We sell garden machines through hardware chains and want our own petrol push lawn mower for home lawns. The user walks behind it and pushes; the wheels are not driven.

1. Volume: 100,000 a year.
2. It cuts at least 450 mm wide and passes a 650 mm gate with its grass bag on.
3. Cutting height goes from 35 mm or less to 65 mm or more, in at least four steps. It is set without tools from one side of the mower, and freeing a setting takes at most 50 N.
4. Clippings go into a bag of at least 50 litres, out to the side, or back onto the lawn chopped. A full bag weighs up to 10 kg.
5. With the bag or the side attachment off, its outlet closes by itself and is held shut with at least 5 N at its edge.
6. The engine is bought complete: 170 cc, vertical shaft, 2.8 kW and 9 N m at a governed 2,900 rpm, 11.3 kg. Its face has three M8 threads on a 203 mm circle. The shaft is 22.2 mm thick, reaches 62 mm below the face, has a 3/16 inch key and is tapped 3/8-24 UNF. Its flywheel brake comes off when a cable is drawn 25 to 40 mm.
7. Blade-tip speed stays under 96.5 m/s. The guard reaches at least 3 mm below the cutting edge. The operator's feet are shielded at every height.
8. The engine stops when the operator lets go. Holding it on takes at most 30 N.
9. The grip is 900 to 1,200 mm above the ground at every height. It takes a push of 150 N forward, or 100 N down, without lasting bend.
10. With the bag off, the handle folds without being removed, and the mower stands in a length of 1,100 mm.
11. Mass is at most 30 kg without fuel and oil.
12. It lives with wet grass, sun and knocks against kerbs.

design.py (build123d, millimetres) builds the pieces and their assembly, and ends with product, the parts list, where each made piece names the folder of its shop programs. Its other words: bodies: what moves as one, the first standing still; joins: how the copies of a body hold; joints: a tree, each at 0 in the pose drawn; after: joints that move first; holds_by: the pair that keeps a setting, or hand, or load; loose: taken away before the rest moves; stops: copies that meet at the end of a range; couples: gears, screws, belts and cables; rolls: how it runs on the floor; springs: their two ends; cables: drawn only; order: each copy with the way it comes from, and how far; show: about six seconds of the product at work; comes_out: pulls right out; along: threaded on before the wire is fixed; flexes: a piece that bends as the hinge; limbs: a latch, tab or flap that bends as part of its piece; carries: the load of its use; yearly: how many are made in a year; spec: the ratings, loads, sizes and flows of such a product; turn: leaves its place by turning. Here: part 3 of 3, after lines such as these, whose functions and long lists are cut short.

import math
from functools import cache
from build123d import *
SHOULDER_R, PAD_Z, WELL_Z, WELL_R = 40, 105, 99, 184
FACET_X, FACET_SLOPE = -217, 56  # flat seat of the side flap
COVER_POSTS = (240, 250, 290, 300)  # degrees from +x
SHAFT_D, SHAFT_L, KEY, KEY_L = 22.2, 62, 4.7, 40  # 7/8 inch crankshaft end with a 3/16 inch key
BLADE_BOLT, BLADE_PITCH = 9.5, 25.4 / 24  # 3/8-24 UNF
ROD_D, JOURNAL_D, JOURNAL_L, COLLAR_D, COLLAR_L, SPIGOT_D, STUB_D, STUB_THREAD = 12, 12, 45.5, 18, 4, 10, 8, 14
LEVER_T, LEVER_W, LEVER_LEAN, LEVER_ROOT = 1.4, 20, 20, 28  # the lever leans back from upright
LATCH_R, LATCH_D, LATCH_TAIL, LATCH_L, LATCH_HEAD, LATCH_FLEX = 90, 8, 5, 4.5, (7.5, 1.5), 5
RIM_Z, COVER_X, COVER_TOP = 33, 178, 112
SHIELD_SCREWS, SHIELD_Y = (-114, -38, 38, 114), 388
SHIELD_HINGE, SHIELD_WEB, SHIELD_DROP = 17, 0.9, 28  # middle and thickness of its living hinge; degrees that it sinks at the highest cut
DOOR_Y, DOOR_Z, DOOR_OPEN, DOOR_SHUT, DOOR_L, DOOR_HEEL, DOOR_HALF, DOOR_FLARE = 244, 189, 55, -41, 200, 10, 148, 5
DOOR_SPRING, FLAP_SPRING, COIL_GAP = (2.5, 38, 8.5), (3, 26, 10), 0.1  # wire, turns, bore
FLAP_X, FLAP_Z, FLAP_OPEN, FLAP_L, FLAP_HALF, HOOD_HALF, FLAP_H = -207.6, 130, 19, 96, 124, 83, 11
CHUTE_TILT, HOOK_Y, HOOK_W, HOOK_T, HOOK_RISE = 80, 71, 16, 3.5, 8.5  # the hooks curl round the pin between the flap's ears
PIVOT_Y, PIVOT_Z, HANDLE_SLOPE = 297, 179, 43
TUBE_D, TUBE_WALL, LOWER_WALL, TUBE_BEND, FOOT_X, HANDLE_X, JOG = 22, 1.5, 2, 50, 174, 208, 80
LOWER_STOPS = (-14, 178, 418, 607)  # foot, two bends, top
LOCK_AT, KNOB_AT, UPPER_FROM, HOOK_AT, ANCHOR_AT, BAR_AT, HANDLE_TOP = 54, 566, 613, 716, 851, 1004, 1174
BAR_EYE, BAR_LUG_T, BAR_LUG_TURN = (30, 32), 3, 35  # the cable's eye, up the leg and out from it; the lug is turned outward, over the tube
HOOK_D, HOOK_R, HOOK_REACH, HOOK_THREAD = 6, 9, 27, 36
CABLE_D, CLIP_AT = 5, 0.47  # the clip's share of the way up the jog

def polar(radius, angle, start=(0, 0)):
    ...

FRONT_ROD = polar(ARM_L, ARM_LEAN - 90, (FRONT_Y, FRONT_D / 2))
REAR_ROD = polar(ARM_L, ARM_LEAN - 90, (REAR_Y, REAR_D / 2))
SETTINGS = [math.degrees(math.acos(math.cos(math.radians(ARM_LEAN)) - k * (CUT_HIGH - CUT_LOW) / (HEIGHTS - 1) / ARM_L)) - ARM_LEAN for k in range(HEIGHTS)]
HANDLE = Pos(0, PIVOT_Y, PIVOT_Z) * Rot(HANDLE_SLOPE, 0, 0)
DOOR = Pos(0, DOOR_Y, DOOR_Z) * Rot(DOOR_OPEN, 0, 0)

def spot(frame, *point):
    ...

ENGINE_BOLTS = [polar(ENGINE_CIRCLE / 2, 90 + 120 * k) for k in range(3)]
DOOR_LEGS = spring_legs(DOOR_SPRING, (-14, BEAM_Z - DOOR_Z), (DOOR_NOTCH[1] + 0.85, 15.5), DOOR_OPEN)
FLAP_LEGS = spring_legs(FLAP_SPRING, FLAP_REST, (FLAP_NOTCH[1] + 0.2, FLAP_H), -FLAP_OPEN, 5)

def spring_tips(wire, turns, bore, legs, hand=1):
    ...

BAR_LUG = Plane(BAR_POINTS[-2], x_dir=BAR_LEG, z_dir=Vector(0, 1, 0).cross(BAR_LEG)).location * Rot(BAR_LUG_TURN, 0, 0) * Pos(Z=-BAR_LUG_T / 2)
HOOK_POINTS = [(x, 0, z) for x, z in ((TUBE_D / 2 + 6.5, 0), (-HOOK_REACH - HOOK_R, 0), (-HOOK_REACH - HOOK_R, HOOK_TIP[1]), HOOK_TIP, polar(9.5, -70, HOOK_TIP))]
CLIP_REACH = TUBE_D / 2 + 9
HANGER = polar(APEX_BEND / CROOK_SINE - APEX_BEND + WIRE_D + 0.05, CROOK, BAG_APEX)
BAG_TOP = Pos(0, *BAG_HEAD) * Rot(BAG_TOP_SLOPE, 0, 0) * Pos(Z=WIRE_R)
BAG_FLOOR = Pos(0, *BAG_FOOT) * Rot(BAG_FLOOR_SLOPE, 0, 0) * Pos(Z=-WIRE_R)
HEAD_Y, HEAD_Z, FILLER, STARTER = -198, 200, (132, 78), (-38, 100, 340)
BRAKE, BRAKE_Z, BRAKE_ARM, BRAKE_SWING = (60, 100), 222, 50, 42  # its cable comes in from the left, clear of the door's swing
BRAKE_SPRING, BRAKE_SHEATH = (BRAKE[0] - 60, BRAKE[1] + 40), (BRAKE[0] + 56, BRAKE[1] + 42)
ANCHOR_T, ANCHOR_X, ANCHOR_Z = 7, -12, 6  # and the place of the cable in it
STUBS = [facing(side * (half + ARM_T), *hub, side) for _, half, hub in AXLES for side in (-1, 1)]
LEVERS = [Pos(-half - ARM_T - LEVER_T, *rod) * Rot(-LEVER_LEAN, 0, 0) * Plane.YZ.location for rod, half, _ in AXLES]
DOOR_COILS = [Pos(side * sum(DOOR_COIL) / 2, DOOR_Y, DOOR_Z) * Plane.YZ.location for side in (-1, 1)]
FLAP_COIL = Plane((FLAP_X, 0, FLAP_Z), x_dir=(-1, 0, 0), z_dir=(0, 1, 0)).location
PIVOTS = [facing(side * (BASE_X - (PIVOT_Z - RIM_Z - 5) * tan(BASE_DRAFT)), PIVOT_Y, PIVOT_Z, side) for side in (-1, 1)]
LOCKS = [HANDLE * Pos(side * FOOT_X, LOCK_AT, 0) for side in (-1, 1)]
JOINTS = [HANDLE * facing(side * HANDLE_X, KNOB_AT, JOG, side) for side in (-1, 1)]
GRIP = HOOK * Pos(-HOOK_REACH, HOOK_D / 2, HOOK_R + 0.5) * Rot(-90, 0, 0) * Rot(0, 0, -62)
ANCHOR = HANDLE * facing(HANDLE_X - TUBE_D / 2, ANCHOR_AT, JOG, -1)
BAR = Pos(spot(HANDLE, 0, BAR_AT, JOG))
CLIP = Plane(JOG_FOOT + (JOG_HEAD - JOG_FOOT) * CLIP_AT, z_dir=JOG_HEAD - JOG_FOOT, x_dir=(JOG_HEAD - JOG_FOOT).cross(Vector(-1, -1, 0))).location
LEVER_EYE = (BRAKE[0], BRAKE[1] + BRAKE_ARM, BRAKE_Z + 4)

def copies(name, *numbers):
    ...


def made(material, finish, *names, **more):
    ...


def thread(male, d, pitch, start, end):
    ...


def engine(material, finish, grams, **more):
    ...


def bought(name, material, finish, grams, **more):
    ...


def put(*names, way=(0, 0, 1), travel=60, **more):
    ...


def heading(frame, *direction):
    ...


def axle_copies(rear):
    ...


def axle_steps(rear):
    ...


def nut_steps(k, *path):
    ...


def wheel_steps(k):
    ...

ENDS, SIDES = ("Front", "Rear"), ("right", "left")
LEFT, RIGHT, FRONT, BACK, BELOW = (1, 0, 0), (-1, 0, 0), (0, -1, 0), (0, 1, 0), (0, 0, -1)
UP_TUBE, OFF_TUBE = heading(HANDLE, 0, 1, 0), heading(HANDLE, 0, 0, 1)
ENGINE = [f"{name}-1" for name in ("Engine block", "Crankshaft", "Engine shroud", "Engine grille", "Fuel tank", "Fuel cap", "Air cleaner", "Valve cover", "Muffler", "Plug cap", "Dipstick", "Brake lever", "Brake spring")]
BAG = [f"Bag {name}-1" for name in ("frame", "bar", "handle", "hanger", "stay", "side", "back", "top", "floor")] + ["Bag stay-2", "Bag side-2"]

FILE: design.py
CAP_NUTS = copies("Cap nut with thread lock", 1, 2)
WHEELS = [("front right wheel", "Front wheel-1"), ("front left wheel", "Front wheel-2"), ("rear right wheel", "Rear wheel-1"), ("rear left wheel", "Rear wheel-2")]

BAR_PULL, DOOR_LIFT, FLAP_LIFT = 56, 40, 120  # until the bar meets the handle, and the heels of door and flap what lies under them
ROPE_PULL, FOLD, KNOB_OFF, SPREAD = 1000, 152, 7 * 360, 0.7  # to fold the handle, its knobs are backed off and the lower tubes sprung out of the saddles
STOW, LOCK_OUT = 127.6, 12 * 360  # with their locking screws out, the lower handles swing forward until the saddles lie on the front wheels

SHEATH = [["upper handle", spot(ANCHOR, ANCHOR_X, -22, ANCHOR_Z), heading(ANCHOR, 0, -1, 0)], ["left leg", spot(HANDLE, HANDLE_X - 17, KNOB_AT, JOG + 12), heading(HANDLE, 0, -1, 0)], ["left leg", spot(HANDLE, HANDLE_X, LOWER_STOPS[2], JOG + 18), heading(HANDLE, 0, -1, -0.15)],
          ["left leg", spot(CLIP, CLIP_REACH, 0, 0), heading(CLIP, 0, 0, -1)], ["frame", (182, 290, 300), (0, -1, -0.75)], ["frame", (182, 205, 245), (0, -1, -0.4)], ["frame", (BRAKE_SHEATH[0] + 5, BRAKE_SHEATH[1], LEVER_EYE[2]), RIGHT]]
WIRE_END = spot(BAR * BAR_LUG, *BAR_EYE, -1)
WIRE_WAY = tuple(Vector(spot(ANCHOR, ANCHOR_X, 18, ANCHOR_Z)) - Vector(WIRE_END))
ROPE_WAY = tuple(Vector(spot(GRIP, 0, 0, -9)) - Vector(STARTER))

product = {
    "name": "Petrol push lawn mower, 21 inch",
    "yearly": 100000,
    "pieces": {
        **made("steel DC01", "#c0281e paint", "Deck"),
        **made("alloy steel 42CrMo4", "black paint", "Blade"),
        **made("sintered steel", "blackened steel", "Blade adapter"),
        **made("PP", "dark grey plastic", "Front cover", "Air baffle", "Rear door", "Side flap", "Side chute", "Front wheel", "Rear wheel"),
        **made("PP-GF30", "dark grey plastic", "Rear base"),  # under a hard push the handle's pins bear on it with 25 MPa
        **made("TPE", "black plastic", "Trailing shield", "Lever grip"),
        **made("PA6", "black plastic", "Knob", "Cable clip"),
        **made("structural steel S355", "zinc steel", "Front axle rod", "Rear axle rod", "Axle arm", "Flap pin", "Bag frame", "Bag bar", "Bag handle", "Bag hanger", "Bag stay"),
        **made("mild steel S235", "zinc steel", "Axle keeper", "Door pin", "Flap bracket"),
        **made("mild steel S235", "zinc steel", "Rope hook", threads=[thread(True, 6, 1, HOOK_POINTS[0], (HOOK_POINTS[0][0] - HOOK_THREAD, 0, 0))]),
        **made("cold-heading steel C10C", "zinc steel", "Wheel stub", threads=[thread(True, 8, 1.25, (0, 0, COLLAR_L + JOURNAL_L + 1.25), (0, 0, COLLAR_L + JOURNAL_L + STUB_THREAD))]),
        **made("cold-heading steel C10C", "zinc steel", "Latch pin", set=True),
        **made("spring steel", "zinc steel", "Front lever", "Rear lever"),
        **made("stainless spring steel 301", "stainless steel", "Door spring", "Mirrored door spring", "Flap spring"),
        **made("structural steel S355", "black paint", "Right lower handle", "Left lower handle", "Upper handle", "Handle saddle", "Control bar"),
        **made("mild steel S235", "black paint", "Cable lug"),
        **made("fabric", "dark grey fabric", "Bag side", "Bag back", "Bag top", "Bag floor"),
        "Engine block": engine("cast aluminium", "aluminium", 8400, threads=[thread(False, 8, 1.25, (*at, PAD_Z), (*at, PAD_Z + 26)) for at in ENGINE_BOLTS]),
        "Crankshaft": engine("forged steel", "steel", 500, threads=[thread(False, BLADE_BOLT, BLADE_PITCH, (0, 0, PAD_Z - SHAFT_L), (0, 0, PAD_Z - SHAFT_L + 30))]),
        "Engine shroud": engine("PP", "dark grey plastic", 900),
        "Engine grille": engine("PP", "black plastic", 60),
        "Fuel tank": engine("HDPE", "black plastic", 350),
        "Fuel cap": engine("PA6", "black plastic", 40),
        "Air cleaner": engine("PP", "black plastic", 250),
        "Valve cover": engine("pressed steel", "zinc steel", 150),
        "Muffler": engine("pressed steel", "zinc steel", 550),
        "Plug cap": engine("silicone", "black rubber", 20),
        "Dipstick": engine("PA6", "yellow plastic", 25),
        "Brake lever": engine("steel", "zinc steel", 37),
        "Brake spring": engine("spring steel", "steel", 8),
        "Starter grip": engine("PP", "black plastic", 30),
        "Cable anchor": bought("mower brake cable with sheath and tube saddle", "PA6", "black plastic", 70),
        "Engine bolt with thread lock": bought("hex flange bolt M8 x 25, class 8.8, zinc plated, DIN 6921", "steel, class 8.8", "zinc steel", 18.7, threads=[thread(True, 8, 1.25, (0, 0, -1), (0, 0, -25))]),
        "Blade bolt": bought("hex bolt 3/8-24 UNF x 1 1/4, grade 8", "alloy steel", "zinc steel", 26, threads=[thread(True, BLADE_BOLT, BLADE_PITCH, (0, 0, -4), (0, 0, -32))]),
        "Blade washer": bought("dished blade washer 45 x 10 x 3, pressed flat", "spring steel", "zinc steel", 35),
        "Large washer": bought("large washer ISO 7093, 6.4 x 18 x 1.6, zinc plated", "steel", "zinc steel", 2.8),
        "Wheel washer": bought("large washer ISO 7093, 8.4 x 24 x 2, zinc plated", "steel", "zinc steel", 6.3),
        "Handle nut": bought("flanged nylon-insert nut M6, class 8, zinc plated, DIN 6926", "steel, class 8", "zinc steel", 4, threads=[thread(False, 6, 1, (0, 0, 0), (0, 0, 7.3))]),
        "Key": bought("square key 3/16 inch x 40", "steel C45", "steel", 7),
        "Saddle bolt": bought("saddle-head handle bolt M8 x 50", "steel, class 4.8", "zinc steel", 26, threads=[thread(True, 8, 1.25, (0, 0, -20), (0, 0, -50))]),
        "Pivot pin": bought("clevis pin ISO2341 B 6 x 35, zinc-plated", "free-cutting steel", "zinc steel", 9),
        "Split pin": bought("opened split pin ISO1234 1.6 x 12, in 6 mm pin, zinc-plated steel", "mild steel", "zinc steel", 0.2, flexible=True),
        "Pin cap": bought("push nut with dome, for a 6 mm pin", "spring steel", "zinc steel", 1.6, flexible=True),
        "Tube plug": bought("ribbed plug for round tube 22 x 2", "LDPE", "black plastic", 3),
        **{name: {"bought": size, "finish": "zinc steel"} for name, size in (("Screw", "TAPPING 6.3x19"), ("Keeper screw", "TAPPING 4.2x14"), ("Bracket screw", "ISO7380 M6x14"), ("Lever screw", "ISO7380 M6x14"), ("Handle screw", "ISO7380 M6x35"),
                                                     ("Lever nut", "ISO7040 M6"), ("Bracket nut", "ISO7040 M6"), ("Locknut", "ISO7040 M6"), ("Cover screw", "ISO7380 M6x16"), ("Wheel nut", "ISO7040 M8"), ("Knob nut", "ISO4032 M8"), ("Nut", "ISO4032 M6"), ("Cap nut with thread lock", "DIN1587 M6"))},
    },
    "bodies": {
        "frame": ["Deck-1"],
        "blade": ["Crankshaft-1", "Key-1", "Blade adapter-1", "Blade-1", "Blade washer-1", "Blade bolt-1"],
        "front axle": axle_copies(0), "rear axle": axle_copies(1), **{name: [copy] for name, copy in WHEELS},
        "door": ["Rear door-1"], "flap": ["Side flap-1"], "chute": ["Side chute-1"], "bag": BAG, "bar": ["Control bar-1", "Cable lug-1"], "brake": ["Brake lever-1"],
        "starter": ["Starter grip-1"],
        "upper handle": ["Upper handle-1", "Handle saddle-1", "Handle saddle-2", "Rope hook-1", "Nut-1", CAP_NUTS[0], "Cable anchor-1", "Handle screw-3", CAP_NUTS[1]],
        **{f"{side} knob": [f"Knob-{k}", f"Knob nut-{k}"] for k, side in enumerate(SIDES, 1)},
        **{f"{side} bolt": [f"Saddle bolt-{k}"] for k, side in enumerate(SIDES, 1)},
        **{f"{side} lock": [f"Handle screw-{k}"] for k, side in enumerate(SIDES, 1)},
        "pivot": [*copies("Pivot pin", 1, 2), *copies("Split pin", 1, 2)],
        "right leg": ["Right lower handle-1", "Tube plug-1"], "left leg": ["Left lower handle-1", "Tube plug-2", "Cable clip-1"],
    },
    "joins": [
        *[[f"Axle arm-{k}", other, "weld"] for k in (1, 2, 3, 4) for other in (f"Wheel stub-{k}", "Front axle rod-1" if k < 3 else "Rear axle rod-1")],  # MIG
        *[join for k, lever in ((1, "Front lever-1"), (2, "Rear lever-1")) for join in ([f"Latch pin-{k}", lever, "stake"], [f"Lever grip-{k}", lever, "overmould"])],
        *[[f"Pin cap-{k}", "Door pin-1" if k < 3 else "Flap pin-1", "press"] for k in (1, 2, 3, 4)],  # their teeth bite into the pins
        *[join for k, tube in ((1, "Right lower handle-1"), (2, "Left lower handle-1")) for join in (
            [f"Tube plug-{k}", tube, "press"], [f"Handle nut-{k}", "Rear base-1", "press"], [f"Handle saddle-{k}", "Upper handle-1", "weld"], [f"Knob nut-{k}", f"Knob-{k}", "overmould"])],
        ["Cable clip-1", "Left lower handle-1", "snap"],
        ["Cable lug-1", "Control bar-1", "weld"],  # MIG
        *[[wire, "Bag frame-1", "weld"] for wire in ("Bag bar-1", "Bag hanger-1", "Bag stay-1", "Bag stay-2")], ["Bag handle-1", "Bag bar-1", "weld"],  # resistance welds
        # The hems are sewn shut round the frame's bars, and the sides are sewn round its mouth; only the seams between panels are listed
        *[[panel, other, "sew"] for panel in ("Bag side-1", "Bag side-2", "Bag back-1") for other in ("Bag top-1", "Bag floor-1")], ["Bag side-1", "Bag back-1", "sew"], ["Bag side-2", "Bag back-1", "sew"],
    ],
    "joints": [
        {"name": "blade", "type": "hinge", "on": "frame", "moves": "blade", "at": (0, 0, PAD_Z), "axis": BELOW},
        # The wheels stay on the ground and the deck rises; here the deck stands still
        *[{"name": f"{end} height", "type": "hinge", "on": "frame", "moves": f"{end} axle", "at": (0, *rod), "axis": LEFT, "range": [0, SETTINGS[-1]], "after": {f"{end} latch": LATCH_FLEX}, "holds_by": [pin, holder]}
          for end, rod, pin, holder in (("front", FRONT_ROD, "Latch pin-1", "Front cover-1"), ("rear", REAR_ROD, "Latch pin-2", "Rear base-1"))],
        *[{"name": name, "type": "hinge", "on": name.split()[0] + " axle", "moves": name, "at": tuple(place.position), "axis": LEFT} for (name, _), place in zip(WHEELS, STUBS)],
        {"name": "bag", "type": "slide", "on": "frame", "moves": "bag", "at": (0, *HANGER), "axis": (0, 0, 1), "range": [0, 290], "loose": True, "after": {"door": DOOR_LIFT}},
        {"name": "chute", "type": "turn-slide", "on": "frame", "moves": "chute", "at": (FLAP_X, 0, FLAP_Z), "axis": RIGHT, "about": (0, 1, 0), "range": {"turn": [0, CHUTE_TILT], "slide": [0, 150]}, "loose": True, "after": {"flap": FLAP_LIFT, "chute.turn": CHUTE_TILT}},
        # A hand only lifts door and flap; their springs press them on the bag and the chute, or shut them
        {"name": "door", "type": "hinge", "on": "frame", "moves": "door", "at": (0, DOOR_Y, DOOR_Z), "axis": LEFT, "range": [DOOR_SHUT - DOOR_OPEN, DOOR_LIFT], "holds_by": "hand"},
        {"name": "flap", "type": "hinge", "on": "frame", "moves": "flap", "at": (FLAP_X, 0, FLAP_Z), "axis": (0, 1, 0), "range": [FLAP_OPEN - FACET_SLOPE, FLAP_LIFT], "holds_by": "hand"},
        # A bolt slides back as far as its knob is undone, and pulls right out once the knob is off
        *[{"name": f"{side} bolt", "type": "slide", "on": f"{side} leg", "moves": f"{side} bolt", "at": tuple(place.position), "axis": heading(place, 0, 0, -1), "range": [0, KNOB_OFF / 360 * 1.25], "after": {f"{side} knob": KNOB_OFF}}
          for side, place in zip(SIDES, JOINTS)],
        *[{"name": f"{side} knob", "type": "screw", "on": f"{side} bolt", "moves": f"{side} knob", "at": tuple(place.position), "axis": heading(place, 0, 0, 1), "pitch": 1.25, "range": [0, 18 * 360], "comes_out": True}
          for side, place in zip(SIDES, JOINTS)],
        *[{"name": f"{side} lock", "type": "screw", "on": "frame", "moves": f"{side} lock", "at": tuple(place.position), "axis": OFF_TUBE, "pitch": 1, "range": [0, LOCK_OUT], "comes_out": True}
          for side, place in zip(SIDES, LOCKS)],
        # The tubes turn on their pins, which may turn or stand; here the pins go with them
        {"name": "stow", "type": "hinge", "on": "frame", "moves": "pivot", "at": (0, PIVOT_Y, PIVOT_Z), "axis": LEFT, "range": [0, STOW], "after": {"right lock": LOCK_OUT, "left lock": LOCK_OUT},
         "holds_by": ["Handle screw-1", "Right lower handle-1"]},
        {"name": "fold", "type": "hinge", "on": "pivot", "moves": "upper handle", "at": tuple(JOINTS[0].position), "axis": LEFT, "range": [-FOLD, FOLD], "after": {"right knob": KNOB_OFF, "left knob": KNOB_OFF, "right leg": SPREAD, "left leg": SPREAD},
         "holds_by": ["Handle saddle-1", "Right lower handle-1"]},
        # The upper handle's sides spread too, and take most of the 6 mm that each saddle has to lift
        *[{"name": f"{side} leg", "type": "hinge", "on": "pivot", "moves": f"{side} leg", "at": spot(HANDLE, way * (FOOT_X + HANDLE_X) / 2, 0.6 * LOCK_AT, JOG), "axis": heading(HANDLE, 0, 0, way), "range": [0, SPREAD], "after": {f"{side} knob": KNOB_OFF}, "flexes": f"{side.capitalize()} lower handle-1"}
          for side, way in zip(SIDES, (-1, 1))],
        {"name": "bar", "type": "hinge", "on": "upper handle", "moves": "bar", "at": tuple(BAR.position), "axis": RIGHT, "range": [0, BAR_PULL], "holds_by": "hand"},
        # The grip leaves the hook but stays on its rope, which turns the crankshaft through the engine's starter
        {"name": "starter", "type": "slide", "on": "upper handle", "moves": "starter", "at": tuple(GRIP.position), "axis": UP_TUBE, "range": [0, ROPE_PULL], "comes_out": True, "holds_by": "hand"},
        {"name": "brake", "type": "hinge", "on": "frame", "moves": "brake", "at": (*BRAKE, BRAKE_Z), "axis": BELOW, "range": [0, BRAKE_SWING]},
    ],
    "limbs": [{"name": f"{end.lower()} latch", "of": f"{end} lever-1", "box": [[-80, LEVER_ROOT, -1], [80, 300, 3]], "at": spot(place, 0, LEVER_ROOT, LEVER_T / 2), "axis": heading(place, -1, 0, 0),
               "range": [0, LATCH_FLEX], "with": axle_copies(rear)[2:4]} for rear, (end, place) in enumerate(zip(ENDS, LEVERS))]
             + [{"name": "shield", "of": "Trailing shield-1", "box": [[-220, SHIELD_HINGE, -40], [220, 150, 1]], "at": (0, SHIELD_Y + SHIELD_HINGE, RIM_Z - SHIELD_WEB / 2), "axis": RIGHT, "range": [0, SHIELD_DROP],
                 "after": {"rear height": SETTINGS[-1]}}],
    "stops": [{"joint": "bar", "at": 0, "between": ["Cable lug-1", "Upper handle-1"]}, {"joint": "bar", "at": BAR_PULL, "between": ["Control bar-1", "Upper handle-1"]}, {"joint": "brake", "at": 0, "between": ["Brake lever-1", "Engine block-1"]}, {"joint": "stow", "at": STOW, "between": ["Handle saddle-1", "Front wheel-1"]},
              {"joint": "door", "at": DOOR_SHUT - DOOR_OPEN, "between": ["Rear door-1", "Rear base-1"]}, {"joint": "flap", "at": FLAP_OPEN - FACET_SLOPE, "between": ["Side flap-1", "Deck-1"]},
              *[{"joint": f"{end.lower()} height", "at": at, "between": [piece, holder]} for end, arm, holder in zip(ENDS, copies("Axle arm", 1, 3), ("Front cover-1", "Rear base-1")) for at, piece in ((0, arm), (SETTINGS[-1], f"{end.lower()} latch"))]],
    "couples": [{"follows": "brake", "drive": "bar", "ratio": BRAKE_SWING / BAR_PULL, "cable": True}],  # 34 mm of cable, drawn faster at first than at last
    "springs": [*[{"copy": copy, "from": ["frame", spot(place, *start)], "to": [lid, spot(place, *end)]} for copy, lid, place, (start, end) in (
                    ("Mirrored door spring-1", "door", DOOR_COILS[0], spring_tips(*DOOR_SPRING, DOOR_LEGS, -1)), ("Door spring-1", "door", DOOR_COILS[1], spring_tips(*DOOR_SPRING, DOOR_LEGS)),
                    ("Flap spring-1", "flap", FLAP_COIL, spring_tips(*FLAP_SPRING, FLAP_LEGS)))],
                {"copy": "Brake spring-1", "from": ["frame", (BRAKE_SPRING[0] + 3, BRAKE_SPRING[1], BRAKE_Z + 3)], "to": ["brake", (BRAKE[0] - 8, BRAKE_SPRING[1], BRAKE_Z + 3)]}],
    "cables": [{"d": 1.5, "finish": "steel", "through": [["bar", WIRE_END, WIRE_WAY], ["upper handle", spot(ANCHOR, ANCHOR_X, 18, ANCHOR_Z), WIRE_WAY], *SHEATH, ["brake", LEVER_EYE, RIGHT]]},
               {"d": CABLE_D, "finish": "black plastic", "through": SHEATH},
               {"d": 4, "finish": "white nylon", "through": [["frame", STARTER, ROPE_WAY], ["starter", spot(GRIP, 0, 0, -9), ROPE_WAY]]}],
    "rolls": {"along": (0, -1, 0), "wheels": [list(pair) for pair in WHEELS]},
    "order": [
        put("Deck-1"), {"group": "front end", "steps": [put("Front cover-1"), *axle_steps(0)]}, put("@front end", way=FRONT, travel=160),
        *[step for k, angle in enumerate(COVER_POSTS, 1) for step in (put(f"Cover screw-{k}", way=(*polar(-1, angle), 0), travel=30), *nut_steps(k, (*polar(11, angle), 0), (0, -28, 0), (0, 0, -70)))],
        put("Air baffle-1", way=(0, -0.3, -1), travel=110), put(copies("Screw", 13, 14)), put("Rear base-1", travel=120), put(copies("Large washer", 9, 10), way=BELOW), put(copies("Screw", *range(1, 9)), way=BELOW),
        put("Flap bracket-1"), put(copies("Bracket screw", 1, 2)), put(copies("Bracket nut", 1, 2), way=BELOW), *axle_steps(1), put("Trailing shield-1", way=BELOW), put(copies("Large washer", 5, 6, 7, 8), way=BELOW), put(copies("Screw", *range(9, 13)), way=BELOW),
        put(ENGINE, travel=120), put(copies("Engine bolt with thread lock", 1, 2, 3), way=BELOW), put("Key-1", way=LEFT, travel=20), *[put(f"Blade{name}-1", way=BELOW, travel=80) for name in (" adapter", "", " washer", " bolt")],
        # The user lifts the flap to hook on the chute, and the door to hang the bag; here each goes in before its lid
        put("Side chute-1", way=(-1, 0, 1)), put("Side flap-1"), put("Flap spring-1"), put("Flap pin-1", way=(0, -1, 0), travel=180), put("Pin cap-3", way=(0, -1, 0)), put("Pin cap-4", way=(0, 1, 0)),
        *[step for k, tube, way, back in ((1, "Right lower handle-1", RIGHT, LEFT), (2, "Left lower handle-1", LEFT, RIGHT)) for step in (
            put(tube, way=OFF_TUBE), put(f"Tube plug-{k}", way=UP_TUBE), put(f"Pivot pin-{k}", way=way, travel=40), put(f"Split pin-{k}", way=heading(PIVOTS[k - 1], -1, 0, 0), travel=15),
            put(f"Handle nut-{k}", way=way, travel=30), put(f"Handle screw-{k}", way=OFF_TUBE))],
        *[step for k in range(4) for step in wheel_steps(k)],
        {"group": "upper handle", "steps": [put("Upper handle-1"), put("Handle saddle-1", way=RIGHT), put("Handle saddle-2", way=LEFT)]}, put("@upper handle", way=UP_TUBE, travel=120),
        *[step for k, way, back in ((1, RIGHT, LEFT), (2, LEFT, RIGHT)) for step in (
            put(f"Saddle bolt-{k}", way=back), {"group": f"knob {k}", "steps": [put(f"Knob nut-{k}"), put(f"Knob-{k}", way=way)]}, put(f"@knob {k}", way=way))],  # knobs and lever grips are moulded on, not pushed on
        {"group": "bar", "steps": [put("Control bar-1"), put("Cable lug-1", way=FRONT)]}, put("@bar"),  # its legs are squeezed together and spring into their holes
        {"group": "hook", "steps": [put("Rope hook-1"), put("Nut-1", way=LEFT)]}, put("@hook", way=RIGHT), put(CAP_NUTS[0], way=LEFT), put("Starter grip-1", way=UP_TUBE),  # the grip comes on the engine's rope, which is slipped into the hook
        put("Cable anchor-1", way=RIGHT), put("Handle screw-3", way=LEFT), put(CAP_NUTS[1], way=RIGHT), put("Cable clip-1", way=heading(CLIP, 1, 0, 0)),
        {"group": "bag", "steps": [put("Bag frame-1"), put("Bag bar-1"), put("Bag handle-1", way=UP_TUBE), put("Bag hanger-1", way=BACK), put("Bag stay-1", way=LEFT), put("Bag stay-2", way=RIGHT), put("Bag top-1", way=heading(BAG_TOP, 0, -1, 0)), put("Bag floor-1", way=heading(BAG_FLOOR, 0, -1, 0)), put("Bag side-1", way=RIGHT), put("Bag side-2", way=LEFT), put("Bag back-1", way=(0, 1, 0.36))]}, put("@bag", travel=100),
        {"group": "door", "steps": [put("Rear door-1"), put("Door spring-1", "Mirrored door spring-1", way=heading(DOOR, 0, 0, -1), turn={"at": (0, DOOR_Y, DOOR_Z), "axis": LEFT, "angle": 30})]},
        put("@door"), put("Door pin-1", way=RIGHT, travel=330), put("Pin cap-1", way=RIGHT), put("Pin cap-2", way=LEFT),
    ],
    "show": [{"move": {"bar": BAR_PULL}, "seconds": 0.8}, {"move": {"starter": ROPE_PULL / 2, "blade": 540}, "seconds": 0.7}, {"move": {"starter": 0, "blade": 1260}, "seconds": 0.7},
             {"move": {"blade": 4860, "roll": 600}, "seconds": 3, "steady": True}, {"move": {"bar": 0, "blade": 5220}, "seconds": 0.8}],
    "carries": [{"on": ["Bag frame-1"], "newtons": 100}],  # a full bag

    "spec": {"size": [1450, None, 1080], "grams": 27200, "use": "outdoor", "rpm": 2900, "work": [{"drive": "bar", "by": "hand", "out": "brake", "travel": BRAKE_SWING}],
             "loads": [{"on": "Upper handle-1", "newtons": 150, "way": FRONT, "at": spot(HANDLE, 0, HANDLE_TOP, JOG)}, {"on": "Upper handle-1", "newtons": 100, "way": BELOW, "at": spot(HANDLE, 0, HANDLE_TOP, JOG)},
                       {"joint": "blade", "newton_metres": 9}]},
}
